**Flange-mount harmonic gear reducer with input shaft**

**Who needs it and why**
- A firm that hires out small robot arms. Arms come back from careless users with knocked joints, and its bench swaps the reducer and sends the arm out again.
- 1,500 units a year.

**Performance**
- Ratio 100 to 1.
- Output torque: 31 N m rated, 70 N m at starts and stops, 143 N m in a collision.
- Input speed: 3,500 rpm on average, 7,300 rpm at most.
- Tilting moment on the output: 100 N m, with no other bearing in the joint.
- Life: 6,000 h at rated torque and average speed.

**Size and mass**
- At most 60 mm long, shaft end included.
- Nothing wider than the output rim.
- At most 1.1 kg.

**What it fits**
- Output: rim in an 83 H7 recess; twelve M3 bolts evenly spaced on a 74 mm circle.
- Fixed side: pilot in a 45 H7 bore, 5 mm deep; sixteen M3 bolts on a 54 mm circle at 18° pitch, with the places at 0, 90, 180 and 270° left out.
- Input: 8 h6 shaft end, standing 13 mm out of the middle of the output face, for a 3 x 3 parallel key, with an M2 end thread.
- The arm supplies motor, brake, encoder and torque limit.

**Use and service**
- Any position, 0 to 40 °C, dust and splashes; the housing may reach 60 °C.
- Greased for life.
- Stays closed when taken off the arm; opens with one hex key.

**Cost**
- Works cost at most €280, for a selling price near €650.

**Maker**
- A precision engineering firm with machining, gear cutting, grinding, sheet metal and moulding, and outside suppliers for castings, forgings, heat treatment, coatings, bearings and seals.

---

**What the torque asks of the gear**

The output turns at 35 rpm on average and 73 at most. At an assumed efficiency of 0.65, the shaft needs 31 / (100 × 0.65) = 0.48 N m at rated torque and 2.2 N m in a collision.

A two-lobed wave generator needs a difference of two teeth, so a ratio of 100 means 200 teeth in 202. The flexible gear bends twice a turn, about 7,000 times a minute. Over 6,000 h that is 2.5 billion cycles, so it must stay below its fatigue limit.

**Working inward from the rim**

The 83 mm rim leaves 80 mm for an output bearing inside a 1.5 mm skirt. A catalogue crossed roller bearing of 47 x 80 x 17 fits, ordered with a dowel hole in each ring. The 74 mm bolt circle passes through its outer ring, and the 54 mm circle enters its inner ring. Its 47 mm bore takes the fixed ring gear's spigot, which has 2.5 mm of wall outside the tooth roots. That puts the roots at 42 mm and the mesh near 41.

| Choice | Taken | Alternative | Why the alternative loses |
|---|---|---|---|
| Flexible gear | Hat, bolted through an outward brim | Cup, bolted through its floor | The shaft and its 24 mm bearing pass through the floor. On a 32 mm circle, 143 N m needs 18 M3 screws, with heads almost touching |
| Output bearing | One crossed roller row | Two deep groove ball rows in the same 17 mm | With centres 8.5 mm apart, 100 N m puts 11.8 kN on each row, too much for thin ball bearings |
| Cam | One piece with the shaft | Floating on a coupling | More pieces, and play at the input |
| Tooth cutting | Module 0.4 hob | Special fine hob | Tool cost, against the €280 aim |

The hat's brim is clamped between front cover and outer ring; these three turn. Inner ring, ring gear and rear cover are fixed.

**Teeth from a coarse hob**

At a pitch diameter of 41.2 mm the module is 41.2 / 200 = 0.206. Every other gap then has a pitch of module 0.412, which a 0.4 hob with 25° flanks can cut; the work steps one tooth for the rest. The price is nearly straight flanks. The ring gear's flanks therefore end in tip arcs of 0.4 mm radius, so that lagging teeth run up a curve.

The cam lifts the wall by 0.19 mm. At the long axis the teeth overlap by 0.235 mm. At the short axis their tips clear by 0.145 mm. The hat bends as a cone and its mouth goes deepest, so each flank tapers by 0.2° toward the mouth.

**A wall that bends and carries torque**

- Tube: 0.26 mm. Shear at 143 N m is T / (2πr²t) = 143,000 / (2π × 20.13² × 0.26) = 216 MPa, against a shear yield near 600 MPa at 38 HRC.
- Rim under the teeth: 0.435 mm. Bending stress is E × 3 × lift × (t/2) / r² = 63 MPa, before the notch effect of the roots.
- Diaphragm: 0.4 mm at its ends and 0.25 in the middle, so that it gives as the mouth goes oval.

At 70 N m, unpeened tooth roots would reach an estimated 1.1 of the fatigue limit. The flexspline is therefore shot peened after tumbling, with shot of 0.1 mm that reaches into the roots' 0.15 mm radius. Taken to raise the limit by 18%, this leaves 1.1 / 1.18 = 0.93.

**Wave generator and shaft**

The flexible bearing is 28.5 x 40 x 6 with 23 balls of 4 mm, in vacuum-remelted steel, its rings ground to order to suit the hat's 40 mm bore. It is pressed 0.02 mm tight on the cam, which takes up its play. It bears on a lip in front, and a washer and circlip keep its cage from walking forward.

A 6802 bearing in the front cover and a 688 in the rear one carry the shaft. The mesh pushes it either way with an estimated 180 N, so each cover is a solid stop. A chosen shim leaves 0.05 mm of end play.

**Pieces**

| Piece | Material | Process | What the process asks |
|---|---|---|---|
| Front, rear cover | C45, chromed | Turned from slugs, drilled, seats ground after chroming | Locating seats finished in one chucking |
| Flexspline | 42CrMo4, 38 HRC | Forged, turned, hobbed, tumbled, shot peened, brim ground | Teeth far enough from the brim for the hob |
| Circular spline | 42CrMo4, 30 HRC | Turned from hollow bar, broached, ground | Gaps open at both ends |
| Input shaft | 42CrMo4, 38 HRC | Turned, ground, then oval milled | Centre holes, wheel run-outs |
| Cage guard | Stainless 304 | Laser cut, tumbled | Flat |

Aluminium covers would be lighter, but steel already meets 1.1 kg. From 20 to 60 °C an aluminium skirt would grow 80 × 11.5×10⁻⁶ × 40 = 0.037 mm more than the steel inside it, nine times the pilots' play of 0.004.

The cost aim favours bought bearings over roller tracks ground in our own parts, and bar over castings for the covers.

**Keeping torque in and dirt out**

An M3 bolt at 2 N m clamps with about 2 / (0.2 × 0.003) = 3.3 kN. At a friction of 0.15, twelve bolts on 74 mm hold 222 N m and sixteen on 54 mm hold 216. The unit's own eight M3 screws only keep it closed off the arm. Dowels clock the stacks, and their loose holes leave centring to the pilots.

Four O-rings lie inside the bolt circles, so removing the arm's bolts doesn't open the grease space. One lip seal runs on the shaft's 13 mm collar and another between the output bearing's rings. There are no cables in the unit; the shaft is solid, so the arm's cables pass outside.

**Assembly and the service bench**

1. Press the shaft seal into the front cover; add O-ring and dowelled flexspline.
2. Screw the circular spline to the inner ring. Lower both over the flexspline, whose tips are 0.09 mm wider than the ring gear's bore; the chamfer springs the mouth slightly oval.
3. Fit the four front screws.
4. Push in the wave generator from the rear, turning it slowly.
5. Choose the shim; fit the rear cover with two screws.

Service reverses this with a 2.5 mm key. Shaft and splines are paired by size, and the covers and output bearing are tied to them by their ground pilots, so all these are replaced as one set.

**Check against the brief**

| Target | Verdict |
|---|---|
| Ratio 100 | Met: 200 / 2 |
| 31 N m | To be tested; tooth roots estimated at 0.6 of the fatigue limit, before the gain from peening |
| 70 N m at starts and stops | To be tested: 1.1 / 1.18 = 0.93 of the fatigue limit with the flexspline shot peened. Missed if the wall can't be peened without warping |
| 143 N m | To be tested. Tube and bolted faces hold; the flexible bearing's balls come close to denting, so their contact stress must be worked out against the usual 4,200 MPa before release |
| 3,500 / 7,300 rpm | To be tested for heat; the shaft seal runs at up to about 5 m/s, where seal makers ask for some 55 HRC. The 38 HRC collar must be surface hardened, which isn't in the model yet |
| 100 N m tilting | Met: 2 × 100 / 0.060 = 3.3 kN on a bearing of 13.5 kN static; at 9.8 kN dynamic, (9.8 / 3.33)^(10/3) × 10⁶ / (60 × 35) = 17,400 h; 4 × 100 / (16 × 0.054) = 0.46 kN on a bolt clamped with 3.3 kN |
| 6,000 h | Missed at worst, on estimate: 7,800 h with a centred cam, 5,260 h with one 0.0056 mm off centre, both by the sum for ordinary bearing steel. What the remelted steel adds is to be tested |
| 60 mm long, rim widest | Met: 52.5 mm, 83 mm |
| 1.1 kg | Met: about 0.93 kg |
| Fits the arm | Met at the flanges: 83 mm rim, 12 holes on 74 mm; 45 mm pilot 4.5 mm high, 16 holes on 54 mm. Open at the shaft: 9.8 mm of the 13 mm shaft end has the full 8 mm diameter, and a 13 mm collar stands 0.8 mm out of the face. The buyer has yet to confirm that the arm's hub clears it |
| Any position, 0 to 40 °C, dust, splashes, greased for life, 60 °C housing | To be tested |
| Stays closed, one key | Met: eight M3 screws, all with 2.5 mm sockets |
| 1,500 a year | To be tested in a pilot run; hobbing in several passes is the slow step |
| €280 | Not costed; suppliers' prices and machining times must be added up before release. Served by the coarse hob, bought bearings and bar-turned covers. Ground pilots, remelted steel and peening count against it |

The weakest point in life is centring. Pilots made to H7/h5, with 0.02 mm of play, could leave the cam 0.013 mm off centre. At 0.01 mm the top ball load is estimated to rise by a quarter, which can halve bearing life (1.25³ = 1.95). Each pilot inside the unit is therefore ground to suit its partner, with at most 0.004 mm of play.

Pilots and milled oval can still put the cam 0.0026 + 0.003 = 0.0056 mm off centre, where an estimated 14% more ball load leaves 7,800 / 1.14³ = 5,260 h in ordinary bearing steel. That is why the flexible bearing is ordered in vacuum-remelted steel, but until it is tested 6,000 h isn't safe for every unit. The nearly straight flanks also load the tooth tips' edges, which is why the flexspline is tumbled and the gear run in.

Two tests hold up the unit's release:

1. Run samples of the peened flexspline at 70 N m; peening may warp so thin a wall. If it does, the tooth roots must be reshaped to bring the unpeened 1.1 below 1.
2. Run life tests with the cam 0.0056 mm off centre. They must show that the cleaner steel reaches 6,000 h, which is 6,000 / 5,260 = 1.14 times the life reckoned for ordinary steel. If they don't, the oval must be ground true within 0.001 mm, for an estimated 7,800 / 1.09³ = 6,020 h.

design.py (build123d, millimetres) builds the pieces and their assembly, and ends with product, the parts list, where each made piece names the folder of its shop programs. Its other words: bodies: what moves as one, the first standing still; joins: how the copies of a body hold; joints: a tree, each at 0 in the pose drawn; couples: gears, screws, belts and cables; order: each copy with the way it comes from, and how far; show: about six seconds of the product at work; stands: false if it is held, hung or bolted down; mounted: what a wall, door or bench holds; part_of: the larger machine; yearly: how many are made in a year; spec: the ratings, loads, sizes and flows of such a product.

FILE: design.py
"""Hat-type strain wave reducer, size 17, ratio 100, with a solid input shaft.

Every piece is built about its own z axis, which points from the shaft end to the rear.
Output: front cover, flexspline, outer ring. Fixed: inner ring, circular spline, rear cover.
The host supplies motor, brake and encoder, and its bolts clamp both stacks and carry the torque.
"""

import math

from build123d import *


EDGE = 0.4  # chamfer on outside edges
LEAD_IN = 0.3  # chamfer at the mouth of a seat
ROOT = 0.2  # radius in the corner of a seat
PILOT_PLAY = 0.004  # the most, as each pilot is ground to suit its partner; taken off the inner part. It lets the cam stand 0.0026 off the ring gear's centre, which balls and rim take up elastically

# Gearing. At rated torque the rim gives so far that 54 of the 200 teeth carry, across the whole face, with 80 N on a tooth
# and 260 N on a ball at most; at 70 N m it is 72 teeth, and at the shock torque 90, with the tips still entering clear.
MODULE = 0.206
FLEX_TEETH = 200
RING_TEETH = FLEX_TEETH + 2
FLANK_ANGLE = 28.3
TOOTH_T = 0.284  # on the flexspline's pitch circle, at the teeth's front end
ADDENDUM, DEDENDUM, FLEX_ROOT_RISE = 0.13, 0.165, 0.08  # the flexspline's; its root is one arc of that height
LEAD_TAPER = 0.2  # degrees a flank: the hat bends as a cone and its mouth goes deepest, so the teeth thin evenly toward it
RING_SPACE = 0.251  # between the circular spline's straight flanks, on its pitch circle
RING_DEDENDUM, RING_ROOT_RISE = 0.185, 0.03
TIP_ARC_R, TIP_ARC_H = 0.4, 0.15  # the circular spline's flanks fall away in an arc, by 0.06 at the tip: teeth that lag under load run up it
TIP_RUN_OUT = 0.005  # how far the gaps reach past the tips, into the bore
FLANK_PLAY = 0.004  # room for the grease film, in the circular spline's gaps
# The balls lift the wall by WAVE at the long axis, and let it in as far at the short one. At a little under a module
# the teeth slide in along their flanks, and many touch at once.
WAVE, WORKING_DEPTH = 0.19, 0.235
RATIO = FLEX_TEETH // (RING_TEETH - FLEX_TEETH)
FLEX_PITCH_D = MODULE * FLEX_TEETH
RING_PITCH_D = MODULE * RING_TEETH
RATED_TORQUE, SHOCK_TORQUE, EFFICIENCY = 31, 143, 0.65  # N m at the output (70 at starts and stops); input 3,500 rpm on average, 7,300 at most

# Output face: 12 x M3 host bolts on a 74 circle. Fixed face: 16 x M3 on a 54 circle.
SCREW_D, SCREW_PITCH = 3, 0.5
BOLT_HOLE = 3.5
FRONT_CIRCLE, FRONT_BOLTS = 74, 12
REAR_CIRCLE, REAR_PLACES = 54, 20
SCREWS = 4  # on each side, to keep the unit together; the host's bolts at 2 N m hold 210 N m on either face
SCREW_HEAD_D, SCREW_HEAD_H = 5.5, 3  # ISO 4762
SOCKET_AF, SOCKET_DEPTH = 2.5, 1.65
COUNTERBORE_D, FRONT_COUNTERBORE_DEPTH = 5.8, 3.4
REAR_COUNTERBORE_DEPTH = 3.1  # in the rear cover and the circular spline
FRONT_SCREW_L, REAR_SCREW_L, RING_SCREW_L = 8, 12, 8
THREAD_DEPTH, DRILL_DEPTH = 6, 7.5
FRONT_SCREW_ANGLES = [360 * k / SCREWS for k in range(SCREWS)]
FRONT_BOLT_ANGLES = [360 * (k + 0.5) / FRONT_BOLTS for k in range(FRONT_BOLTS)]
REAR_ANGLES = [360 * k / REAR_PLACES for k in range(REAR_PLACES)]
# Of the four rear screws, two hold the circular spline by itself and two hold the cover
OWN_ANGLES = REAR_ANGLES[:: REAR_PLACES // SCREWS]
REAR_SCREW_ANGLES, RING_SCREW_ANGLES = OWN_ANGLES[0::2], OWN_ANGLES[1::2]
REAR_HOLE_ANGLES = [angle for angle in REAR_ANGLES if angle not in RING_SCREW_ANGLES]

# Each spline carries an ISO 8734 dowel, m6 in H7, that stands out of both its faces and clocks the cover and the bearing ring;
# their holes are loose, so that only the pilots centre
DOWEL_D, DOWEL_LEAD, DOWEL_LEAD_ANGLE = 2, 0.35, 15
BRIM_DOWEL_L, RING_DOWEL_L = 6, 10
BRIM_DOWEL_ANGLE, RING_DOWEL_ANGLE = 30, 45
DOWEL_HOLE, DOWEL_HOLE_DEPTH = 2.1, 2.5

# Output bearing: crossed rollers, as sold for size 17 hat units, ordered with a dowel hole in each ring
CROSS_BORE, CROSS_D, CROSS_W = 47, 80, 17
OUTER_RING_W = 15
INNER_RING_SETBACK = 1  # room for the diaphragm
INNER_RING_WAIST, INNER_RING_PILOT = 45, 5
ROLLER_CIRCLE, ROLLER_D, ROLLER_L, ROLLERS = 60, 4, 3.8, 40
TRACK_Z, RING_GAP = 5.5, 0.5
TRACK_RELIEF_W, TRACK_RELIEF_DEPTH = 0.8, 0.3
SPACER_D, SPACER_L, SPACER_PLAY = 3.4, 1.4, 0.1
PLUG_D, PLUG_PIN_D, PLUG_PIN_L, PLUG_PIN_R = 5, 1.5, 8, 24.5
CROSS_SEAL = (ROLLER_CIRCLE - 2 * RING_GAP, 68, 4)  # bore, outside, width

# O-rings (bore, cord) and their grooves (inside, outside, depth)
COVER_ORING, COVER_GROOVE = (61, 1.5), (60.5, 64.5, 1.2)
BRIM_ORING, BRIM_GROOVE = (64, 1.5), (64, 68.1, 1.2)
SPIGOT_ORING, SPIGOT_GROOVE = (CROSS_BORE, 1), (CROSS_BORE, 49.6, 0.75)
REAR_ORING, REAR_GROOVE = (45, 1), (45, 48, 0.75)

# Shaft bearings and seal (bore, outside, width)
SHAFT_SEAL = (13, 22, 5)
LIP_PRESS = 0.2  # how far a seal's lip is stretched on its track
SEAL_TIGHT = 0.2  # the shaft seal's rubber case is sold this much over its seat
FRONT_BEARING, FRONT_BALLS = (15, 24, 5), 14  # 6802
REAR_BEARING, REAR_BALLS = (8, 16, 5), 9  # 688
SMALL_BALL_D, RACE_GAP, RIBBON = 2.4, 1.5, 0.8  # ball, room between the rings, cage section
BALL_PLAY = 0.02  # tracks over their balls and rollers
# The gear pulls the shaft forward when it drives and pushes it back when it brakes, with up to 180 N, so it has a solid stop each way.
SHIM, END_PLAY = (13, 15.5, 0.5), 0.05  # behind the rear outer ring; chosen from 0.2 to 1 in steps of 0.05 to give this play

# Flexible bearing
WAVE_BORE, WAVE_D, WAVE_W, WAVE_RING_T = 28.5, 40, 6, 1.2
BALL_D, BALLS = 4, 23
WAVE_PLAY = 0.02  # across the diameter, as sold; a quarter of it lies in each track
BALL_CIRCLE = (WAVE_BORE + WAVE_D) / 2
CAGE_T, CAGE_W, CAGE_PROUD, POCKET_D = 1.6, 4.2, 0.4, 4.1

# Front cover
FRONT_D, FRONT_W = 83, 9
FRONT_PLATE = 4.5
HUB_D, HUB_END = 31, 12
RECESS_D, RECESS_DEPTH, RECESS_FILLET = 58, 0.8, 0.5  # leaves the brim's seat as a raised ring
WEB_D, WEB_T = 20, 1.5  # between seal and bearing

# Flexspline
BRIM_T, BRIM_BORE = 2.5, 59
FLEX_L, TUBE_WALL = 25.8, 0.26
DIAPHRAGM_END, DIAPHRAGM_MID = 0.4, 0.25
KNEE_R, BRIM_FILLET = 1.2, 0.8
TOOTH_W, TOOTH_RAMP, MOUTH_CHAMFER = 7, 2, 0.15
FLEX_TIP_D = FLEX_PITCH_D + 2 * ADDENDUM
TUBE_D = WAVE_D + 2 * TUBE_WALL

# Circular spline
RING_D, RING_W, SPIGOT_L = 62, 6.5, 2.5
RING_TIP_D = FLEX_TIP_D + 2 * (WAVE - WORKING_DEPTH)

# Rear cover
REAR_D, REAR_PLATE, REAR_SKIRT = 65, 4.5, 4
REAR_PILOT_D, REAR_PILOT_H = 45, 4.5  # h7
MOUTH_ROOM_D, MOUTH_ROOM = 43, 1

# Input shaft: end 8 h6, keyway for a DIN 6885 key 3 x 3
END_D, END_OUT, END_CHAMFER = 8, 13, 0.2
KEYWAY_W, KEYWAY_DEPTH, KEYWAY_L = 3, 1.8, 9
END_THREAD, END_PITCH, END_THREAD_L, END_DRILL_L = 2, 0.4, 5, 6.5
NECK_D, NECK_L, NECK_FILLET = 7.4, 2.4, 0.6
COLLAR_OUT, COLLAR_ROUND = 0.8, 0.6
BODY_D, REAR_SHOULDER_D = 17, 10
RELIEF_W, RELIEF_DEPTH = 1, 0.2  # wheel run-out at the ground shoulders
CAM_SETBACK, CAM_LIP_D, CAM_LIP_T, CAM_FILLET = 0.6, WAVE_BORE + 2, 0.8, 0.5
# Centre holes DIN 332 A 1 x 2.12 in both ends; the front one is drilled out and tapped only after the shaft is ground
CENTRE_D, CENTRE_ANGLE, CENTRE_PILOT_D, CENTRE_PILOT_L = 2.12, 60, 1, 2.5
SEAT_TIGHT = 0.006  # k5 under the ball bearings, against creep; shoulders take their thrust
# The oval is cut last, true to the ground journals within 0.003. Cams are gauged across the long axis and splines over pins,
# and the three are paired by size and stay together. A gear works grinds the oval; here it is finish-milled
CAM_TIGHT = WAVE_PLAY  # stretches the inner ring by the bearing's play, and holds 650 N (320 N at the loosest)

# Cage guard and its circlip, DIN 471 17 x 1
GUARD_D, GUARD_BORE, GUARD_T = 36, 17.2, 0.8
CLIP_T, CLIP_GROOVE_D, CLIP_GROOVE_W = 1, 16.2, 1.1
CLIP_LUG, CLIP_BACK, CLIP_HOLE, CLIP_LUG_W, CLIP_GAP = 3.8, 2.3, 1.7, 3.4, 3.3

# Places along the axis, from the output face; the shaft is built in these
CROSS_Z = FRONT_PLATE + BRIM_T
RING_Z = CROSS_Z + CROSS_W
REAR_Z = RING_Z + RING_W
FRONT_BEARING_Z = SHAFT_SEAL[2] + WEB_T
NECK_Z = -COLLAR_OUT - NECK_L
STEP_Z = FRONT_BEARING_Z - LEAD_IN
BODY_Z = FRONT_BEARING_Z + FRONT_BEARING[2]
CAM_END = REAR_Z - CAM_SETBACK
CAM_Z = CAM_END - WAVE_W
LIP_Z = CAM_Z - CAM_LIP_T
GUARD_Z = LIP_Z - GUARD_T
REAR_BEARING_Z = REAR_Z + MOUTH_ROOM + LEAD_IN
SHAFT_END = REAR_BEARING_Z + REAR_BEARING[2]
REAR_POCKET = SHAFT_END + END_PLAY + SHIM[2] - REAR_Z

AXIS_HEIGHT = FRONT_D / 2
OUTPUT_ANGLE = -9 * 360 / FLEX_TEETH


def polar(radius, angle):
    return radius * math.cos(math.radians(angle)), radius * math.sin(math.radians(angle))


def on_circle(diameter, angles, z=0):
    return [(*polar(diameter / 2, angle), z) for angle in angles]


def half_section(*corners):
    """The face that is revolved about z. A corner is (diameter, z), or (diameter, z, radius) where it is rounded."""
    with BuildSketch(Plane.XZ) as section:
        Polygon(*[(d / 2, z) for d, z, *_ in corners], align=None)
        for d, z, *radius in corners:
            if radius:
                fillet(section.vertices().sort_by_distance((d / 2, z))[0], radius[0])
    return section.sketch


def band(bore, outside, start, end):
    """The half section of a plain ring."""
    return half_section((bore, start), (outside, start), (outside, end), (bore, end))


def rims(piece, *places):
    """A piece's round edges about the axis, each given as (diameter, z)."""
    circles = piece.edges().filter_by(GeomType.CIRCLE)
    return [e for e in circles for d, z in places if abs(2 * e.radius - d) < 1e-3 and (e.arc_center - Vector(0, 0, z)).length < 1e-3]


def oval(diameter):
    """Half axes of a circle as the cam bends it; the long axis lies along x."""
    return diameter / 2 + WAVE, diameter / 2 - WAVE


def flank_point(diameter, width):
    """Where a flank crosses that diameter, in a gap of that width about the x axis."""
    return polar(diameter / 2, math.degrees(width / diameter))


def flex_gap(z):
    """One gap of the flexspline, about x, at that distance from the brim's front face."""
    tooth = TOOTH_T - 2 * (z - FLEX_L + TOOTH_W) * math.tan(math.radians(LEAD_TAPER))
    root_d, past_d = FLEX_PITCH_D - 2 * DEDENDUM, FLEX_PITCH_D + 2 * DEDENDUM
    foot, top = [flank_point(d, math.pi * d / FLEX_TEETH - tooth + (d - FLEX_PITCH_D) * math.tan(math.radians(FLANK_ANGLE)))
                 for d in (root_d + 2 * FLEX_ROOT_RISE, past_d)]
    with BuildSketch(Plane.XY.offset(z)) as gap:
        with BuildLine():
            flanks = Polyline(foot, top, (top[0], -top[1]), (foot[0], -foot[1]))
            ThreePointArc(flanks @ 1, (root_d / 2, 0), flanks @ 0)
        make_face()
    return gap.sketch


def ring_gap():
    """One gap of the circular spline, about x: root arc, straight flanks and tip arcs, which run out just inside the bore."""
    root_d, lean = RING_PITCH_D + 2 * RING_DEDENDUM, math.radians(FLANK_ANGLE)
    foot, knee = [flank_point(d, RING_SPACE + FLANK_PLAY - (d - RING_PITCH_D) * math.tan(lean))
                  for d in (root_d - 2 * RING_ROOT_RISE, RING_TIP_D + 2 * TIP_ARC_H)]
    run_out = math.asin(math.sin(lean) + (TIP_ARC_H + TIP_RUN_OUT) / TIP_ARC_R) - lean
    with BuildSketch() as gap:
        with BuildLine():
            flank = Line(foot, knee)
            tip = JernArc(knee, flank % 1, TIP_ARC_R, -math.degrees(run_out))
            mirror([flank, tip], Plane.XZ)
            Line(tip @ 1, ((tip @ 1).X, -(tip @ 1).Y))
            ThreePointArc(foot, (root_d / 2, 0), (foot[0], -foot[1]))
        make_face()
    return gap.sketch


def dowel_hole(circle, angle, face, way):
    """The half section of a loose dowel hole, and its axis; it goes from that face along z (way 1) or against it (way -1)."""
    floor, mouth = face + way * DOWEL_HOLE_DEPTH, DOWEL_HOLE + 2 * LEAD_IN
    place = Pos(*polar(circle / 2, angle))
    section = half_section((0, face), (mouth, face), (DOWEL_HOLE, face + way * LEAD_IN), (DOWEL_HOLE, floor), (0, floor))
    return place * section, Axis(place.position, (0, 0, 1))


def make_front_cover():
    """Output flange: its skirt centres brim and outer ring, its hub holds the shaft seal and the front bearing."""
    seal_d, seal_w, seat_d, floor = SHAFT_SEAL[1], SHAFT_SEAL[2], FRONT_BEARING[1], FRONT_PLATE - RECESS_DEPTH
    with BuildPart() as cover:
        revolve(half_section(
            (seal_d, 0), (FRONT_D, 0), (FRONT_D, FRONT_W), (CROSS_D, FRONT_W), (CROSS_D, FRONT_PLATE, ROOT),
            (RECESS_D, FRONT_PLATE), (RECESS_D, floor, RECESS_FILLET), (HUB_D, floor, RECESS_FILLET), (HUB_D, HUB_END),
            (seat_d, HUB_END), (seat_d, FRONT_BEARING_Z, ROOT), (WEB_D, FRONT_BEARING_Z), (WEB_D, seal_w), (seal_d, seal_w, ROOT)), Axis.Z)
        chamfer(rims(cover, (FRONT_D, 0), (HUB_D, HUB_END)), EDGE)
        chamfer(rims(cover, (FRONT_D, FRONT_W), (CROSS_D, FRONT_W), (seat_d, HUB_END), (seal_d, 0)), LEAD_IN)
        revolve(band(*COVER_GROOVE[:2], FRONT_PLATE - COVER_GROOVE[2], FRONT_PLATE), Axis.Z, mode=Mode.SUBTRACT)
        with Locations(*on_circle(FRONT_CIRCLE, FRONT_BOLT_ANGLES + FRONT_SCREW_ANGLES)):
            Hole(BOLT_HOLE / 2)
        with Locations(*on_circle(FRONT_CIRCLE, FRONT_SCREW_ANGLES)):
            Hole(COUNTERBORE_D / 2, FRONT_COUNTERBORE_DEPTH)
        revolve(*dowel_hole(FRONT_CIRCLE, BRIM_DOWEL_ANGLE, FRONT_PLATE, -1), mode=Mode.SUBTRACT)
    return cover.part


def flexspline_section():
    """Half section of the hat before its teeth are cut; z = 0 is the brim's front face."""
    bore, tube, tip, brim = WAVE_D / 2, TUBE_D / 2, FLEX_TIP_D / 2, (CROSS_D - PILOT_PLAY) / 2
    teeth_z, face = FLEX_L - TOOTH_W, BRIM_T - DIAPHRAGM_END
    knee, foot = tube + KNEE_R, BRIM_BORE / 2 - BRIM_FILLET  # the diaphragm's two ends
    with BuildSketch(Plane.XZ) as section:
        with BuildLine():
            Polyline((foot + BRIM_FILLET, face - BRIM_FILLET), (BRIM_BORE / 2, LEAD_IN), (BRIM_BORE / 2 + LEAD_IN, 0), (brim - LEAD_IN, 0),
                     (brim, LEAD_IN), (brim, BRIM_T - LEAD_IN), (brim - LEAD_IN, BRIM_T), (knee, BRIM_T))
            RadiusArc((knee, BRIM_T), (tube, BRIM_T + KNEE_R), KNEE_R)
            Polyline((tube, BRIM_T + KNEE_R), (tube, teeth_z - TOOTH_RAMP), (tip, teeth_z), (tip, FLEX_L - MOUTH_CHAMFER), (tip - MOUTH_CHAMFER, FLEX_L),
                     (bore + MOUTH_CHAMFER, FLEX_L), (bore, FLEX_L - MOUTH_CHAMFER), (bore, face + knee - bore))
            RadiusArc((bore, face + knee - bore), (knee, face), bore - knee)
            ThreePointArc((knee, face), ((knee + foot) / 2, BRIM_T - DIAPHRAGM_MID), (foot, face))
            RadiusArc((foot, face), (foot + BRIM_FILLET, face - BRIM_FILLET), BRIM_FILLET)
        make_face()
    return section.sketch


def make_flexspline():
    """The wave generator springs the mouth oval, and so into mesh at two places."""
    # Drawn round and unstrained, as it is made; shot peened after tumbling, for the tooth roots' sake
    with BuildPart() as gap:
        loft([flex_gap(FLEX_L - TOOTH_W - TOOTH_RAMP), flex_gap(FLEX_L)], ruled=True)
    with BuildPart() as hat:
        revolve(flexspline_section(), Axis.Z)
        with Locations(*on_circle(FRONT_CIRCLE, FRONT_BOLT_ANGLES + FRONT_SCREW_ANGLES)):
            Hole(BOLT_HOLE / 2)
        with Locations(*on_circle(FRONT_CIRCLE, [BRIM_DOWEL_ANGLE], BRIM_T)):
            CounterSinkHole(DOWEL_D / 2, DOWEL_D / 2 + LEAD_IN, counter_sink_angle=90)
        with PolarLocations(0, FLEX_TEETH, start_angle=180 / FLEX_TEETH):
            add(gap.part, mode=Mode.SUBTRACT)
    return hat.part


def make_circular_spline():
    """Rigid ring gear; z = 0 is the face on the inner ring, whose bore takes the spigot."""
    outside, spigot, bore = RING_D - PILOT_PLAY, CROSS_BORE - PILOT_PLAY, RING_TIP_D
    with BuildPart() as gap:
        extrude(Pos(Z=-SPIGOT_L) * ring_gap(), SPIGOT_L + RING_W, dir=(0, 0, 1))
    with BuildPart() as ring:
        revolve(half_section((bore, -SPIGOT_L), (spigot, -SPIGOT_L), (spigot, 0, ROOT), (outside, 0), (outside, RING_W), (bore, RING_W)), Axis.Z)
        chamfer(rims(ring, (spigot, -SPIGOT_L), (outside, 0), (outside, RING_W)), LEAD_IN)
        chamfer(rims(ring, (bore, -SPIGOT_L)), EDGE)
        with Locations(*on_circle(REAR_CIRCLE, REAR_ANGLES)):
            Hole(BOLT_HOLE / 2)
        with Locations(*on_circle(REAR_CIRCLE, RING_SCREW_ANGLES, RING_W)):
            Hole(COUNTERBORE_D / 2, REAR_COUNTERBORE_DEPTH)
        with Locations(*on_circle(REAR_CIRCLE, [RING_DOWEL_ANGLE], RING_W)):
            CounterSinkHole(DOWEL_D / 2, DOWEL_D / 2 + LEAD_IN, counter_sink_angle=90)
        with PolarLocations(0, RING_TEETH):
            add(gap.part, mode=Mode.SUBTRACT)
    return ring.part


def make_rear_cover():
    """Fixed flange with the host's pilot and the rear bearing's blind seat; z = 0 is the face on the circular spline."""
    seat_d, back = REAR_BEARING[1], REAR_PLATE + REAR_PILOT_H
    with BuildPart() as cover:
        revolve(half_section(
            (0, REAR_POCKET), (seat_d, REAR_POCKET, ROOT), (seat_d, MOUTH_ROOM), (MOUTH_ROOM_D, MOUTH_ROOM, ROOT), (MOUTH_ROOM_D, 0),
            (RING_D, 0, ROOT), (RING_D, -REAR_SKIRT), (REAR_D, -REAR_SKIRT), (REAR_D, REAR_PLATE),
            (REAR_PILOT_D, REAR_PLATE, ROOT), (REAR_PILOT_D, back), (0, back)), Axis.Z)
        chamfer(rims(cover, (REAR_D, -REAR_SKIRT), (REAR_D, REAR_PLATE), (REAR_PILOT_D, back)), EDGE)
        chamfer(rims(cover, (RING_D, -REAR_SKIRT), (seat_d, MOUTH_ROOM)), LEAD_IN)
        revolve(band(*REAR_GROOVE[:2], 0, REAR_GROOVE[2]), Axis.Z, mode=Mode.SUBTRACT)
        with Locations(*on_circle(REAR_CIRCLE, REAR_HOLE_ANGLES)):
            Hole(BOLT_HOLE / 2)
        with Locations(*on_circle(REAR_CIRCLE, REAR_SCREW_ANGLES, REAR_PLATE)):
            Hole(COUNTERBORE_D / 2, REAR_COUNTERBORE_DEPTH)
        revolve(*dowel_hole(REAR_CIRCLE, RING_DOWEL_ANGLE, 0, 1), mode=Mode.SUBTRACT)
    return cover.part


def make_input_shaft():
    """Shaft and oval cam in one piece; z = 0 lies in the output face, keyway and long axis point along x."""
    collar, front, rear = SHAFT_SEAL[0], FRONT_BEARING[0] + SEAT_TIGHT, REAR_BEARING[0] + SEAT_TIGHT
    with BuildPart() as shaft:
        revolve(half_section(
            (0, -END_OUT), (END_D, -END_OUT), (END_D, NECK_Z), (NECK_D, NECK_Z + END_D - NECK_D), (NECK_D, -COLLAR_OUT, NECK_FILLET),
            (collar, -COLLAR_OUT, COLLAR_ROUND), (collar, STEP_Z), (front, STEP_Z), (front, BODY_Z), (BODY_D, BODY_Z),
            (BODY_D, LIP_Z), (CAM_LIP_D, LIP_Z), (CAM_LIP_D, CAM_Z), (BODY_D, CAM_Z), (BODY_D, CAM_END), (REAR_SHOULDER_D, CAM_END, CAM_FILLET),
            (REAR_SHOULDER_D, REAR_BEARING_Z), (rear, REAR_BEARING_Z), (rear, SHAFT_END), (0, SHAFT_END)), Axis.Z)
        chamfer(rims(shaft, (END_D, -END_OUT)), END_CHAMFER)
        chamfer(rims(shaft, (front, STEP_Z), (BODY_D, BODY_Z), (rear, SHAFT_END)), LEAD_IN)
        with BuildSketch(Plane.XY.offset(CAM_Z)):
            Ellipse(*oval(WAVE_BORE + CAM_TIGHT))
        extrude(amount=WAVE_W)
        chamfer(shaft.edges().filter_by(GeomType.ELLIPSE).sort_by(Axis.Z)[-1], LEAD_IN)
        for seat, start in ((collar, STEP_Z - RELIEF_W), (FRONT_BEARING[0], BODY_Z - RELIEF_W), (REAR_BEARING[0], REAR_BEARING_Z)):
            revolve(band(seat - 2 * RELIEF_DEPTH, CAM_LIP_D, start, start + RELIEF_W), Axis.Z, mode=Mode.SUBTRACT)
        revolve(band(CLIP_GROOVE_D, CAM_LIP_D, GUARD_Z - CLIP_GROOVE_W, GUARD_Z), Axis.Z, mode=Mode.SUBTRACT)
        with BuildSketch(Plane((END_D / 2, 0, -END_OUT), x_dir=(0, 0, 1), z_dir=(1, 0, 0))):
            SlotOverall(2 * KEYWAY_L, KEYWAY_W)
        extrude(amount=-KEYWAY_DEPTH, mode=Mode.SUBTRACT)
        with Locations(Pos(Z=SHAFT_END), Pos(Z=-END_OUT) * Rot(X=180)):
            CounterSinkHole(CENTRE_PILOT_D / 2, CENTRE_D / 2, CENTRE_PILOT_L, CENTRE_ANGLE)
        with Locations((0, 0, -END_OUT)):
            Hole(END_THREAD / 2, END_THREAD_L)
            Hole((END_THREAD - END_PITCH) / 2, END_DRILL_L)
    return shaft.part


def make_cage_guard():
    """Keeps the flexible bearing's cage from walking off the balls."""
    with BuildPart() as washer:
        with BuildSketch():
            Circle(GUARD_D / 2)
            Circle(GUARD_BORE / 2, mode=Mode.SUBTRACT)
        extrude(amount=GUARD_T)
    return washer.part


# Bought: the output bearing. z = 0 is the outer ring's face on the brim.

def roller_track():
    """The half section of both V tracks, with the grinding relief in each root."""
    reach = ROLLER_D / math.sqrt(2)
    with BuildSketch(Plane.XZ) as track:
        with Locations((ROLLER_CIRCLE / 2, TRACK_Z)):
            Rectangle(ROLLER_D + BALL_PLAY, ROLLER_D + BALL_PLAY, rotation=45)
            Rectangle(2 * (reach + TRACK_RELIEF_DEPTH), TRACK_RELIEF_W)
    return track.sketch


def make_outer_ring():
    outside, bore, seal_d, seal_z = CROSS_D - PILOT_PLAY, ROLLER_CIRCLE + 2 * RING_GAP, CROSS_SEAL[1], OUTER_RING_W - CROSS_SEAL[2]
    with BuildPart() as ring:
        revolve(half_section((bore, 0), (outside, 0), (outside, OUTER_RING_W), (seal_d, OUTER_RING_W), (seal_d, seal_z), (bore, seal_z)), Axis.Z)
        chamfer(rims(ring, (outside, 0), (outside, OUTER_RING_W)), EDGE)
        revolve(roller_track(), Axis.Z, mode=Mode.SUBTRACT)
        revolve(band(*BRIM_GROOVE[:2], 0, BRIM_GROOVE[2]), Axis.Z, mode=Mode.SUBTRACT)
        with Locations(*on_circle(FRONT_CIRCLE, FRONT_BOLT_ANGLES)):
            Hole(BOLT_HOLE / 2)
        with Locations(*on_circle(FRONT_CIRCLE, FRONT_SCREW_ANGLES)):
            Hole(SCREW_D / 2, THREAD_DEPTH)
            Hole((SCREW_D - SCREW_PITCH) / 2, DRILL_DEPTH)
        revolve(*dowel_hole(FRONT_CIRCLE, BRIM_DOWEL_ANGLE, 0, 1), mode=Mode.SUBTRACT)
    return ring.part


def inner_ring_blank():
    """The inner ring as its track is ground, with the loading plug pinned in place."""
    outside, pilot_z = CROSS_SEAL[0], CROSS_W - INNER_RING_PILOT
    with BuildPart() as ring:
        revolve(half_section((INNER_RING_WAIST, INNER_RING_SETBACK), (outside, INNER_RING_SETBACK), (outside, CROSS_W), (CROSS_BORE, CROSS_W),
                             (CROSS_BORE, pilot_z), (INNER_RING_WAIST, pilot_z - (CROSS_BORE - INNER_RING_WAIST) / 2)), Axis.Z)
        chamfer(rims(ring, (INNER_RING_WAIST, INNER_RING_SETBACK), (outside, INNER_RING_SETBACK), (outside, CROSS_W)), EDGE)
        revolve(roller_track(), Axis.Z, mode=Mode.SUBTRACT)
        with Locations((PLUG_PIN_R, 0, INNER_RING_SETBACK)):
            Hole(PLUG_PIN_D / 2, PLUG_PIN_L)
    return ring.part


def loading_hole():
    with BuildSketch(Plane.YZ) as hole:
        with Locations((0, TRACK_Z)):
            Circle(PLUG_D / 2)
    return hole.sketch


def make_inner_ring():
    with BuildPart() as ring:
        add(inner_ring_blank())
        extrude(loading_hole(), ROLLER_CIRCLE, mode=Mode.SUBTRACT)
        revolve(band(*SPIGOT_GROOVE[:2], CROSS_W - SPIGOT_GROOVE[2], CROSS_W), Axis.Z, mode=Mode.SUBTRACT)
        with Locations(*on_circle(REAR_CIRCLE, REAR_ANGLES, CROSS_W)):
            Hole(SCREW_D / 2, THREAD_DEPTH)
            Hole((SCREW_D - SCREW_PITCH) / 2, DRILL_DEPTH)
        revolve(*dowel_hole(REAR_CIRCLE, RING_DOWEL_ANGLE, CROSS_W, -1), mode=Mode.SUBTRACT)
    return ring.part


def make_loading_plug():
    with BuildPart() as plug:
        add(inner_ring_blank())
        extrude(loading_hole(), ROLLER_CIRCLE, mode=Mode.INTERSECT)
    return plug.part


def make_plug_pin():
    with BuildPart() as pin:
        Cylinder(PLUG_PIN_D / 2, PLUG_PIN_L, align=(Align.CENTER, Align.CENTER, Align.MIN))
    return pin.part


def make_roller():
    with BuildPart() as roller:
        Cylinder(ROLLER_D / 2, ROLLER_L)
        chamfer(roller.edges().filter_by(GeomType.CIRCLE), ROOT)
    return roller.part


def make_roller_spacer():
    """Lies along y, with a saddle on each side for two rollers that cross."""
    step = math.pi * ROLLER_CIRCLE / ROLLERS
    with BuildPart() as spacer:
        Cylinder(SPACER_D / 2, SPACER_L, rotation=(90, 0, 0))
        for side, lean in ((-1, 0), (1, 90)):
            with Locations((0, side * step / 2, 0)):
                Cylinder(ROLLER_D / 2 + SPACER_PLAY, 2 * ROLLER_D, rotation=(0, lean, 0), mode=Mode.SUBTRACT)
    return spacer.part


# Bought: the flexible bearing. z = 0 is the inner ring's face on the cam's lip.

def make_flexible_inner_ring():
    """Oval, as it sits on the cam."""
    with BuildPart() as ring:
        with BuildSketch():
            Ellipse(*oval(WAVE_BORE + 2 * WAVE_RING_T))
            Ellipse(*oval(WAVE_BORE), mode=Mode.SUBTRACT)
        extrude(amount=WAVE_W)
        with BuildLine(Plane.XY.offset(WAVE_W / 2)) as track:
            EllipticalCenterArc((0, 0), *oval(BALL_CIRCLE), start_angle=0, arc_size=360)
        with BuildSketch(Plane.XZ):
            with Locations((oval(BALL_CIRCLE)[0], WAVE_W / 2)):
                Circle(BALL_D / 2 + WAVE_PLAY / 4)
        sweep(path=track.line, is_frenet=True, mode=Mode.SUBTRACT)
    return ring.part


def make_flexible_outer_ring():
    """A push fit in the flexspline's mouth; the balls at the long axis press both out by WAVE."""
    # Drawn round and unstrained, so those balls stand that deep in its track
    with BuildPart() as ring:
        revolve(band(WAVE_D - 2 * WAVE_RING_T, WAVE_D, 0, WAVE_W), Axis.Z)
        chamfer(rims(ring, (WAVE_D, 0), (WAVE_D, WAVE_W)), LEAD_IN)
        with Locations((0, 0, WAVE_W / 2)):
            Torus(BALL_CIRCLE / 2, BALL_D / 2 + WAVE_PLAY / 4, mode=Mode.SUBTRACT)
    return ring.part


def ball_places():
    long, short = oval(BALL_CIRCLE)
    angles = [360 * k / BALLS for k in range(BALLS)]
    return [Location((polar(long, a)[0], polar(short, a)[1], WAVE_W / 2), (0, 0, a)) for a in angles]


def make_ball():
    with BuildPart() as ball:
        Sphere(BALL_D / 2)
    return ball.part


def make_ball_cage():
    """A crown that snaps over the balls from the front."""
    with BuildPart() as cage:
        with BuildSketch(Plane.XY.offset(-CAGE_PROUD)):
            Circle((BALL_CIRCLE + CAGE_T) / 2)
            Circle((BALL_CIRCLE - CAGE_T) / 2, mode=Mode.SUBTRACT)
        extrude(amount=CAGE_W)
        with Locations(*ball_places()):
            Cylinder(POCKET_D / 2, 2 * CAGE_T, rotation=(0, 90, 0), mode=Mode.SUBTRACT)
    return cage.part


# Bought: standard parts

def make_bearing_ring(size, outer):
    bore, outside, width = size
    circle = (bore + outside) / 2
    seat, land = (outside, circle + RACE_GAP) if outer else (bore, circle - RACE_GAP)
    with BuildPart() as ring:
        revolve(band(*sorted((seat, land)), 0, width), Axis.Z)
        chamfer(rims(ring, (seat, 0), (seat, width)), LEAD_IN)
        with Locations((0, 0, width / 2)):
            Torus(circle / 2, (SMALL_BALL_D + BALL_PLAY) / 2, mode=Mode.SUBTRACT)
    return ring.part


def make_ball_row(size, count):
    circle, middle = (size[0] + size[1]) / 2, size[2] / 2
    with BuildPart() as row:
        revolve(band(circle - RIBBON, circle + RIBBON, middle - RIBBON / 2, middle + RIBBON / 2), Axis.Z)
        with Locations((0, 0, middle)):
            with PolarLocations(circle / 2, count):
                Sphere(SMALL_BALL_D / 2)
    return row.part


def make_lip_seal(bore, outside, width):
    """Type AS: the flat back and the dust lip lie on z = 0, the sprung lip faces the grease at +z."""
    r, height = bore / 2, (outside - bore) / 2
    case = [(0.96, 0), (1, 0.04), (1, 0.9), (0.93, 1), (0.76, 1), (0.72, 0.95), (0.72, 0.28)]
    lip = [(0.3, 0.28), (0.25, 0.42), (0.3, 0.56), (0.3, 0.76), (0.36, 0.8), (0.36, 0.88), (0.3, 0.95), (0.23, 0.95),
           (-LIP_PRESS / width, 0.72), (0.16, 0.28), (0, 0.1), (0, 0)]
    with BuildPart() as seal:
        with BuildSketch(Plane.XZ):
            Polygon(*[(r + a * height, b * width) for a, b in case], *[(r + a * width, b * width) for a, b in lip], align=None)
            with Locations((r + 0.34 * width, 0.66 * width)):
                Circle(0.07 * width)  # garter spring
        revolve(axis=Axis.Z)
    return seal.part


def make_o_ring(bore, cord):
    # Drawn round; its groove squeezes it by 20 to 25 per cent
    with BuildPart() as ring:
        Torus((bore + cord) / 2, cord / 2)
    return ring.part


def make_shim():
    bore, outside, thickness = SHIM
    with BuildPart() as shim:
        revolve(band(bore, outside, 0, thickness), Axis.Z)
    return shim.part


def make_circlip():
    inner, across = CLIP_GROOVE_D / 2, (CLIP_GAP + CLIP_LUG_W) / 2
    down = math.sqrt((inner + CLIP_LUG - CLIP_HOLE) ** 2 - across**2)
    with BuildPart() as clip:
        with BuildSketch() as flat:
            with Locations((0, 0.2 * CLIP_BACK)):
                Circle(inner + 0.8 * CLIP_BACK)
            with Locations((-across, -0.6 * inner), (across, -0.6 * inner)):
                Rectangle(CLIP_LUG_W, inner + CLIP_LUG, align=(Align.CENTER, Align.MAX))
            Circle(inner + CLIP_LUG, mode=Mode.INTERSECT)
            Circle(inner, mode=Mode.SUBTRACT)
            Rectangle(CLIP_GAP, inner + 2 * CLIP_LUG, align=(Align.CENTER, Align.MAX), mode=Mode.SUBTRACT)
            fillet(flat.vertices(), LEAD_IN)
            with Locations((-across, -down), (across, -down)):
                Circle(CLIP_HOLE / 2, mode=Mode.SUBTRACT)
        extrude(amount=CLIP_T)
    return clip.part


def make_dowel(length):
    """ISO 8734; the end that goes in first lies on z = 0."""
    nose = DOWEL_D - 2 * DOWEL_LEAD * math.tan(math.radians(DOWEL_LEAD_ANGLE))
    with BuildPart() as pin:
        revolve(half_section((0, 0), (nose, 0), (DOWEL_D, DOWEL_LEAD), (DOWEL_D, length, ROOT), (0, length)), Axis.Z)
    return pin.part


def make_cap_screw(length):
    """ISO 4762, grade 12.9, set with medium-strength thread locker and tightened to 2 N m."""
    with BuildPart() as screw:
        revolve(half_section((0, -length), (SCREW_D, -length), (SCREW_D, 0), (SCREW_HEAD_D, 0), (SCREW_HEAD_D, SCREW_HEAD_H), (0, SCREW_HEAD_H)), Axis.Z)
        chamfer(rims(screw, (SCREW_D, -length), (SCREW_HEAD_D, SCREW_HEAD_H)), LEAD_IN)
        with BuildSketch(Plane.XY.offset(SCREW_HEAD_H)):
            RegularPolygon(SOCKET_AF / 2, 6, major_radius=False)
        extrude(amount=-SOCKET_DEPTH, mode=Mode.SUBTRACT)
    return screw.part

if __name__ == "__main__":
    unit = Plane((0, 0, AXIS_HEIGHT), x_dir=(0, 0, 1), z_dir=(1, 0, 0)).location
    output = unit * Rot(Z=OUTPUT_ANGLE)
    flipped = Rot(X=180)
    track = [unit * Rot(Z=360 * k / (2 * ROLLERS)) * Pos(ROLLER_CIRCLE / 2, 0, CROSS_Z + TRACK_Z) * Rot(Y=45 + 90 * (k // 2 % 2)) for k in range(2 * ROLLERS)]
    roller, spacer, ball = make_roller(), make_roller_spacer(), make_ball()
    front_screw, rear_screw, ring_screw = make_cap_screw(FRONT_SCREW_L), make_cap_screw(REAR_SCREW_L), make_cap_screw(RING_SCREW_L)
    assembly = Compound(children=[
        unit * Pos(Z=REAR_Z) * make_rear_cover(),  # Rear cover-1
        unit * Pos(Z=RING_Z) * make_circular_spline(),  # Circular spline-1
        output * make_front_cover(),  # Front cover-1
        output * Pos(Z=FRONT_PLATE) * make_flexspline(),  # Flexspline-1
        unit * make_input_shaft(),  # Input shaft-1
        unit * Pos(Z=GUARD_Z) * make_cage_guard(),  # Cage guard-1
        unit * Pos(Z=GUARD_Z - CLIP_T) * make_circlip(),  # Circlip-1
        unit * Pos(Z=CAM_Z) * make_flexible_inner_ring(),  # Flexible bearing inner ring-1
        unit * Pos(Z=CAM_Z) * make_flexible_outer_ring(),  # Flexible bearing outer ring-1
        unit * Pos(Z=CAM_Z) * make_ball_cage(),  # Flexible bearing cage-1
        *[unit * Pos(Z=CAM_Z) * place * ball for place in ball_places()],  # Flexible bearing ball
        output * Pos(Z=CROSS_Z) * make_outer_ring(),  # Output bearing outer ring-1
        unit * Pos(Z=CROSS_Z) * make_inner_ring(),  # Output bearing inner ring-1
        unit * Pos(Z=CROSS_Z) * make_loading_plug(),  # Output bearing plug-1
        unit * Pos(PLUG_PIN_R, 0, CROSS_Z + INNER_RING_SETBACK) * make_plug_pin(),  # Output bearing plug pin-1
        *[place * roller for place in track[0::2]],  # Output bearing roller
        *[place * spacer for place in track[1::2]],  # Output bearing spacer
        output * Pos(Z=CROSS_Z + OUTER_RING_W) * flipped * make_lip_seal(*CROSS_SEAL),  # Output bearing seal-1
        output * make_lip_seal(SHAFT_SEAL[0], SHAFT_SEAL[1] + SEAL_TIGHT, SHAFT_SEAL[2]),  # Shaft seal-1
        unit * Pos(Z=FRONT_BEARING_Z) * make_bearing_ring(FRONT_BEARING, outer=False),  # Front bearing inner ring-1
        unit * Pos(Z=FRONT_BEARING_Z) * make_ball_row(FRONT_BEARING, FRONT_BALLS),  # Front bearing balls-1
        output * Pos(Z=FRONT_BEARING_Z) * make_bearing_ring(FRONT_BEARING, outer=True),  # Front bearing outer ring-1
        unit * Pos(Z=REAR_BEARING_Z) * make_bearing_ring(REAR_BEARING, outer=False),  # Rear bearing inner ring-1
        unit * Pos(Z=REAR_BEARING_Z) * make_ball_row(REAR_BEARING, REAR_BALLS),  # Rear bearing balls-1
        unit * Pos(Z=REAR_BEARING_Z) * make_bearing_ring(REAR_BEARING, outer=True),  # Rear bearing outer ring-1
        unit * Pos(Z=SHAFT_END + END_PLAY) * make_shim(),  # Shim-1
        output * Pos(Z=FRONT_PLATE - COVER_GROOVE[2] / 2) * make_o_ring(*COVER_ORING),  # Front cover O-ring-1
        output * Pos(Z=CROSS_Z + BRIM_GROOVE[2] / 2) * make_o_ring(*BRIM_ORING),  # Brim O-ring-1
        unit * Pos(Z=RING_Z - SPIGOT_GROOVE[2] / 2) * make_o_ring(*SPIGOT_ORING),  # Spigot O-ring-1
        unit * Pos(Z=REAR_Z + REAR_GROOVE[2] / 2) * make_o_ring(*REAR_ORING),  # Rear cover O-ring-1
        *[output * Pos(place) * flipped * front_screw for place in on_circle(FRONT_CIRCLE, FRONT_SCREW_ANGLES, FRONT_COUNTERBORE_DEPTH)],  # Front screw
        *[unit * Pos(place) * rear_screw for place in on_circle(REAR_CIRCLE, REAR_SCREW_ANGLES, REAR_Z + REAR_PLATE - REAR_COUNTERBORE_DEPTH)],  # Rear screw
        *[unit * Pos(place) * ring_screw for place in on_circle(REAR_CIRCLE, RING_SCREW_ANGLES, REAR_Z - REAR_COUNTERBORE_DEPTH)],  # Ring screw
        output * Pos(*polar(FRONT_CIRCLE / 2, BRIM_DOWEL_ANGLE), FRONT_PLATE + (BRIM_T - BRIM_DOWEL_L) / 2) * make_dowel(BRIM_DOWEL_L),  # Brim dowel-1
        unit * Pos(*polar(REAR_CIRCLE / 2, RING_DOWEL_ANGLE), RING_Z + (RING_W - RING_DOWEL_L) / 2) * make_dowel(RING_DOWEL_L),  # Ring dowel-1
    ])


def copies(name, count):
    return [f"{name}-{k + 1}" for k in range(count)]


def tapped(circle, angles, start, end):
    return [{"male": False, "d": SCREW_D, "pitch": SCREW_PITCH, "from": [x, y, start], "to": [x, y, end]} for x, y, _ in on_circle(circle, angles)]


CROSS_NAME = "crossed roller bearing SHF17-5917A, 47 x 80 x 17, sealed, 9.8 kN dynamic, 13.5 kN static"
FLEXIBLE_NAME = "flexible ball bearing 28.5 x 40 x 6, 23 balls of 4 mm, rings to order, vacuum-remelted steel"
FRONT_BEARING_NAME = "deep groove ball bearing 6802, 15 x 24 x 5"
REAR_BEARING_NAME = "deep groove ball bearing 688, 8 x 16 x 5"
FRONTWARD, REARWARD = [-1, 0, 0], [1, 0, 0]
BALL_SET = ["Flexible bearing inner ring-1", "Flexible bearing cage-1", *copies("Flexible bearing ball", BALLS)]
ROLLER_SET = ["Output bearing outer ring-1", "Output bearing inner ring-1", "Output bearing plug-1", "Output bearing plug pin-1", "Output bearing seal-1",
              *copies("Output bearing roller", ROLLERS), *copies("Output bearing spacer", ROLLERS)]

product = {
    "name": "Strain wave reducer, hat type with input shaft, size 17, 100 to 1",
    "yearly": 1500,
    "pieces": {
        "Front cover": {"folder": "front_cover", "material": "steel C45", "finish": "chrome"},
        "Rear cover": {"folder": "rear_cover", "material": "steel C45", "finish": "chrome"},
        "Flexspline": {"folder": "flexspline", "material": "alloy steel 42CrMo4", "finish": "bright steel"},
        # Bar tempered to 30 HRC for the circular spline, which so runs in to the harder flexspline, and to 38 HRC for the shaft
        "Circular spline": {"folder": "circular_spline", "material": "alloy steel 42CrMo4", "finish": "bright steel"},
        "Input shaft": {"folder": "input_shaft", "material": "alloy steel 42CrMo4", "finish": "ground steel"},
        "Cage guard": {"folder": "cage_guard", "material": "stainless steel 304", "finish": "stainless steel"},
        "Output bearing outer ring": {"bought": CROSS_NAME, "material": "bearing steel", "finish": "blackened steel", "grams": 190,
                                      "threads": tapped(FRONT_CIRCLE, FRONT_SCREW_ANGLES, 0, THREAD_DEPTH)},
        "Output bearing inner ring": {"bought": CROSS_NAME, "material": "bearing steel", "finish": "ground steel", "grams": 120,
                                      "threads": tapped(REAR_CIRCLE, REAR_ANGLES, CROSS_W, CROSS_W - THREAD_DEPTH)},
        "Output bearing plug": {"bought": CROSS_NAME, "material": "bearing steel", "finish": "ground steel", "grams": 0.7},
        "Output bearing plug pin": {"bought": CROSS_NAME, "material": "bearing steel", "finish": "ground steel", "grams": 0.1},
        "Output bearing roller": {"bought": CROSS_NAME, "material": "bearing steel", "finish": "ground steel", "grams": 0.37},
        "Output bearing spacer": {"bought": CROSS_NAME, "material": "PA6", "finish": "white plastic", "grams": 0.01},
        "Output bearing seal": {"bought": CROSS_NAME, "material": "rubber NBR", "finish": "black rubber", "grams": 6},
        "Flexible bearing inner ring": {"bought": FLEXIBLE_NAME, "material": "bearing steel", "finish": "ground steel", "grams": 4.9},
        "Flexible bearing outer ring": {"bought": FLEXIBLE_NAME, "material": "bearing steel", "finish": "ground steel", "grams": 6.3},
        "Flexible bearing ball": {"bought": FLEXIBLE_NAME, "material": "bearing steel", "finish": "ground steel", "grams": 0.26},
        "Flexible bearing cage": {"bought": FLEXIBLE_NAME, "material": "PA6-GF30", "finish": "#d8b040 plastic", "grams": 0.5},
        "Front bearing inner ring": {"bought": FRONT_BEARING_NAME, "material": "bearing steel", "finish": "ground steel", "grams": 2.5},
        "Front bearing balls": {"bought": FRONT_BEARING_NAME, "material": "bearing steel", "finish": "ground steel", "grams": 0.9},
        "Front bearing outer ring": {"bought": FRONT_BEARING_NAME, "material": "bearing steel", "finish": "ground steel", "grams": 3.8},
        "Rear bearing inner ring": {"bought": REAR_BEARING_NAME, "material": "bearing steel", "finish": "ground steel", "grams": 1.2},
        "Rear bearing balls": {"bought": REAR_BEARING_NAME, "material": "bearing steel", "finish": "ground steel", "grams": 0.6},
        "Rear bearing outer ring": {"bought": REAR_BEARING_NAME, "material": "bearing steel", "finish": "ground steel", "grams": 2},
        "Shaft seal": {"bought": "rotary shaft seal 13 x 22 x 5, type AS, nbr", "material": "rubber NBR", "finish": "black rubber", "grams": 2.7},
        "Shim": {"bought": "shim ring 13 x 15.5 x 0.5, steel", "material": "spring steel", "finish": "bright steel", "grams": 0.22},
        "Circlip": {"bought": "shaft circlip DIN 471 17 x 1, groove 16.2 x 1.1", "material": "spring steel", "finish": "blackened spring steel", "grams": 0.833},
        "Front cover O-ring": {"bought": "ORING 61x1.5"},
        "Brim O-ring": {"bought": "ORING 64x1.5"},
        "Spigot O-ring": {"bought": "ORING 47x1"},
        "Rear cover O-ring": {"bought": "ORING 45x1"},
        "Front screw": {"bought": "ISO4762 M3x8", "finish": "grey steel"},
        "Rear screw": {"bought": "ISO4762 M3x12", "finish": "grey steel"},
        "Ring screw": {"bought": "ISO4762 M3x8", "finish": "grey steel"},
        "Brim dowel": {"bought": "hardened dowel pin 2 m6 x 6, steel, ISO 8734", "material": "hardened steel, 60 HRC", "finish": "ground steel", "grams": 0.15},
        "Ring dowel": {"bought": "hardened dowel pin 2 m6 x 10, steel, ISO 8734", "material": "hardened steel, 60 HRC", "finish": "ground steel", "grams": 0.25},
    },
    "bodies": {
        "fixed": ["Rear cover-1", "Circular spline-1", "Output bearing inner ring-1"],
        "output": ["Front cover-1", "Flexspline-1", "Flexible bearing outer ring-1", "Output bearing outer ring-1", "Output bearing seal-1", "Shaft seal-1", "Front bearing outer ring-1",
                   "Front cover O-ring-1", "Brim O-ring-1", "Brim dowel-1", *copies("Front screw", SCREWS)],
        "input": ["Input shaft-1", "Cage guard-1", "Circlip-1", "Front bearing inner ring-1", "Front bearing balls-1",
                  "Rear bearing inner ring-1", "Rear bearing balls-1", *BALL_SET],
    },
    # Besides these, thread locker bonds the eight screws
    "joins": [
        ["Flexible bearing inner ring-1", "Input shaft-1", "press"],
        ["Front bearing inner ring-1", "Input shaft-1", "press"],
        ["Rear bearing inner ring-1", "Input shaft-1", "press"],
        ["Shaft seal-1", "Front cover-1", "press"],
        ["Brim dowel-1", "Flexspline-1", "press"],
        ["Ring dowel-1", "Circular spline-1", "press"],
        ["Circlip-1", "Input shaft-1", "snap"],
    ],
    "joints": [
        {"name": "input", "type": "hinge", "on": "fixed", "moves": "input", "at": [REAR_BEARING_Z, 0, AXIS_HEIGHT], "axis": REARWARD},
        {"name": "output", "type": "hinge", "on": "fixed", "moves": "output", "at": [CROSS_Z + TRACK_Z, 0, AXIS_HEIGHT], "axis": REARWARD},
    ],
    # Cam, balls and outer ring lift the flexspline's teeth by WAVE into the fixed ring gear at both ends of the long axis;
    # the ring gear has two teeth more, so each turn of the shaft sets the flexspline back by two of its own.
    # The teeth that mesh are the flexspline's and the circular spline's; the shaft drives them only through the flexible bearing
    "couples": [{"follows": "output", "drive": "input", "ratio": -1 / RATIO, "between": ["Flexspline-1", "Input shaft-1"]}],
    # The unit is stacked on its front cover, whose nest leaves the screws free; pilots and dowels set every part, and grease keeps the O-rings in.
    # The shim is chosen by measuring with the shaft against its front stop. Teeth, balls and the flexspline's bore are greased for life.
    # The ring gear's chamfer springs the flexspline's mouth 0.05 oval as it passes over, and the wave generator is turned slowly as it is pushed in
    "order": [
        {"put": ["Front cover-1"]},
        {"put": ["Shaft seal-1"], "from": FRONTWARD, "travel": 10},
        {"put": ["Front cover O-ring-1"], "from": REARWARD, "travel": 12},
        {"group": "hat", "steps": [
            {"put": ["Flexspline-1"]},
            {"put": ["Brim dowel-1"], "from": REARWARD, "travel": 30}]},
        {"put": ["@hat"], "from": REARWARD, "travel": 15},
        {"group": "ring gear", "steps": [
            {"put": ["Circular spline-1"]},
            {"put": ["Ring dowel-1"], "from": REARWARD, "travel": 12}]},
        {"group": "output bearing", "steps": [
            {"put": ROLLER_SET},
            {"put": ["Spigot O-ring-1"], "from": REARWARD, "travel": 10},
            {"put": ["@ring gear"], "from": REARWARD, "travel": 15},
            {"put": copies("Ring screw", len(RING_SCREW_ANGLES)), "from": REARWARD, "travel": 20},
            {"put": ["Brim O-ring-1"], "from": FRONTWARD, "travel": 10}]},
        {"put": ["@output bearing"], "from": REARWARD, "travel": 45},
        {"put": copies("Front screw", SCREWS), "from": FRONTWARD, "travel": 35},
        {"group": "wave generator", "steps": [
            {"put": ["Input shaft-1"]},
            {"put": [*BALL_SET, "Flexible bearing outer ring-1"], "from": REARWARD, "travel": 20},
            {"put": ["Cage guard-1"], "from": FRONTWARD, "travel": 40},
            {"put": ["Circlip-1"], "from": FRONTWARD, "travel": 40},
            {"put": ["Front bearing inner ring-1", "Front bearing balls-1", "Front bearing outer ring-1"], "from": FRONTWARD, "travel": 30},
            {"put": ["Rear bearing inner ring-1", "Rear bearing balls-1", "Rear bearing outer ring-1"], "from": REARWARD, "travel": 10}]},
        {"put": ["@wave generator"], "from": REARWARD, "travel": 90},
        {"group": "rear", "steps": [
            {"put": ["Rear cover-1"]},
            {"put": ["Shim-1"], "from": FRONTWARD, "travel": 15},
            {"put": ["Rear cover O-ring-1"], "from": FRONTWARD, "travel": 10}]},
        {"put": ["@rear"], "from": REARWARD, "travel": 115},
        {"put": copies("Rear screw", len(REAR_SCREW_ANGLES)), "from": REARWARD, "travel": 140},
    ],
    "show": [{"move": {"input": 360}, "seconds": 1.5}, {"move": {"input": 60 * RATIO}, "seconds": 4, "steady": True}, {"move": {"input": 45 * RATIO}, "seconds": 1.5}],
    "stands": False,
    "mounted": ["Rear cover-1"],
    "part_of": "robot joint",
    "spec": {
        "grams": 940,
        "size": [END_OUT + REAR_Z + REAR_PLATE + REAR_PILOT_H, FRONT_D, FRONT_D],
        "mates": [["Front cover-1", f"PCD {FRONT_CIRCLE}"], ["Rear cover-1", f"PCD {REAR_CIRCLE}"], ["Input shaft-1", f"M{END_THREAD}"]],
        # The motor is the host's
        "work": [{"drive": "input", "by": "motor", "out": "output", "travel": 360 / RATIO, "newtons": 1000 * RATED_TORQUE, "rated": 1000 * RATED_TORQUE / RATIO / EFFICIENCY}],
        "loads": [{"joint": "output", "newton_metres": SHOCK_TORQUE}],
    },
}
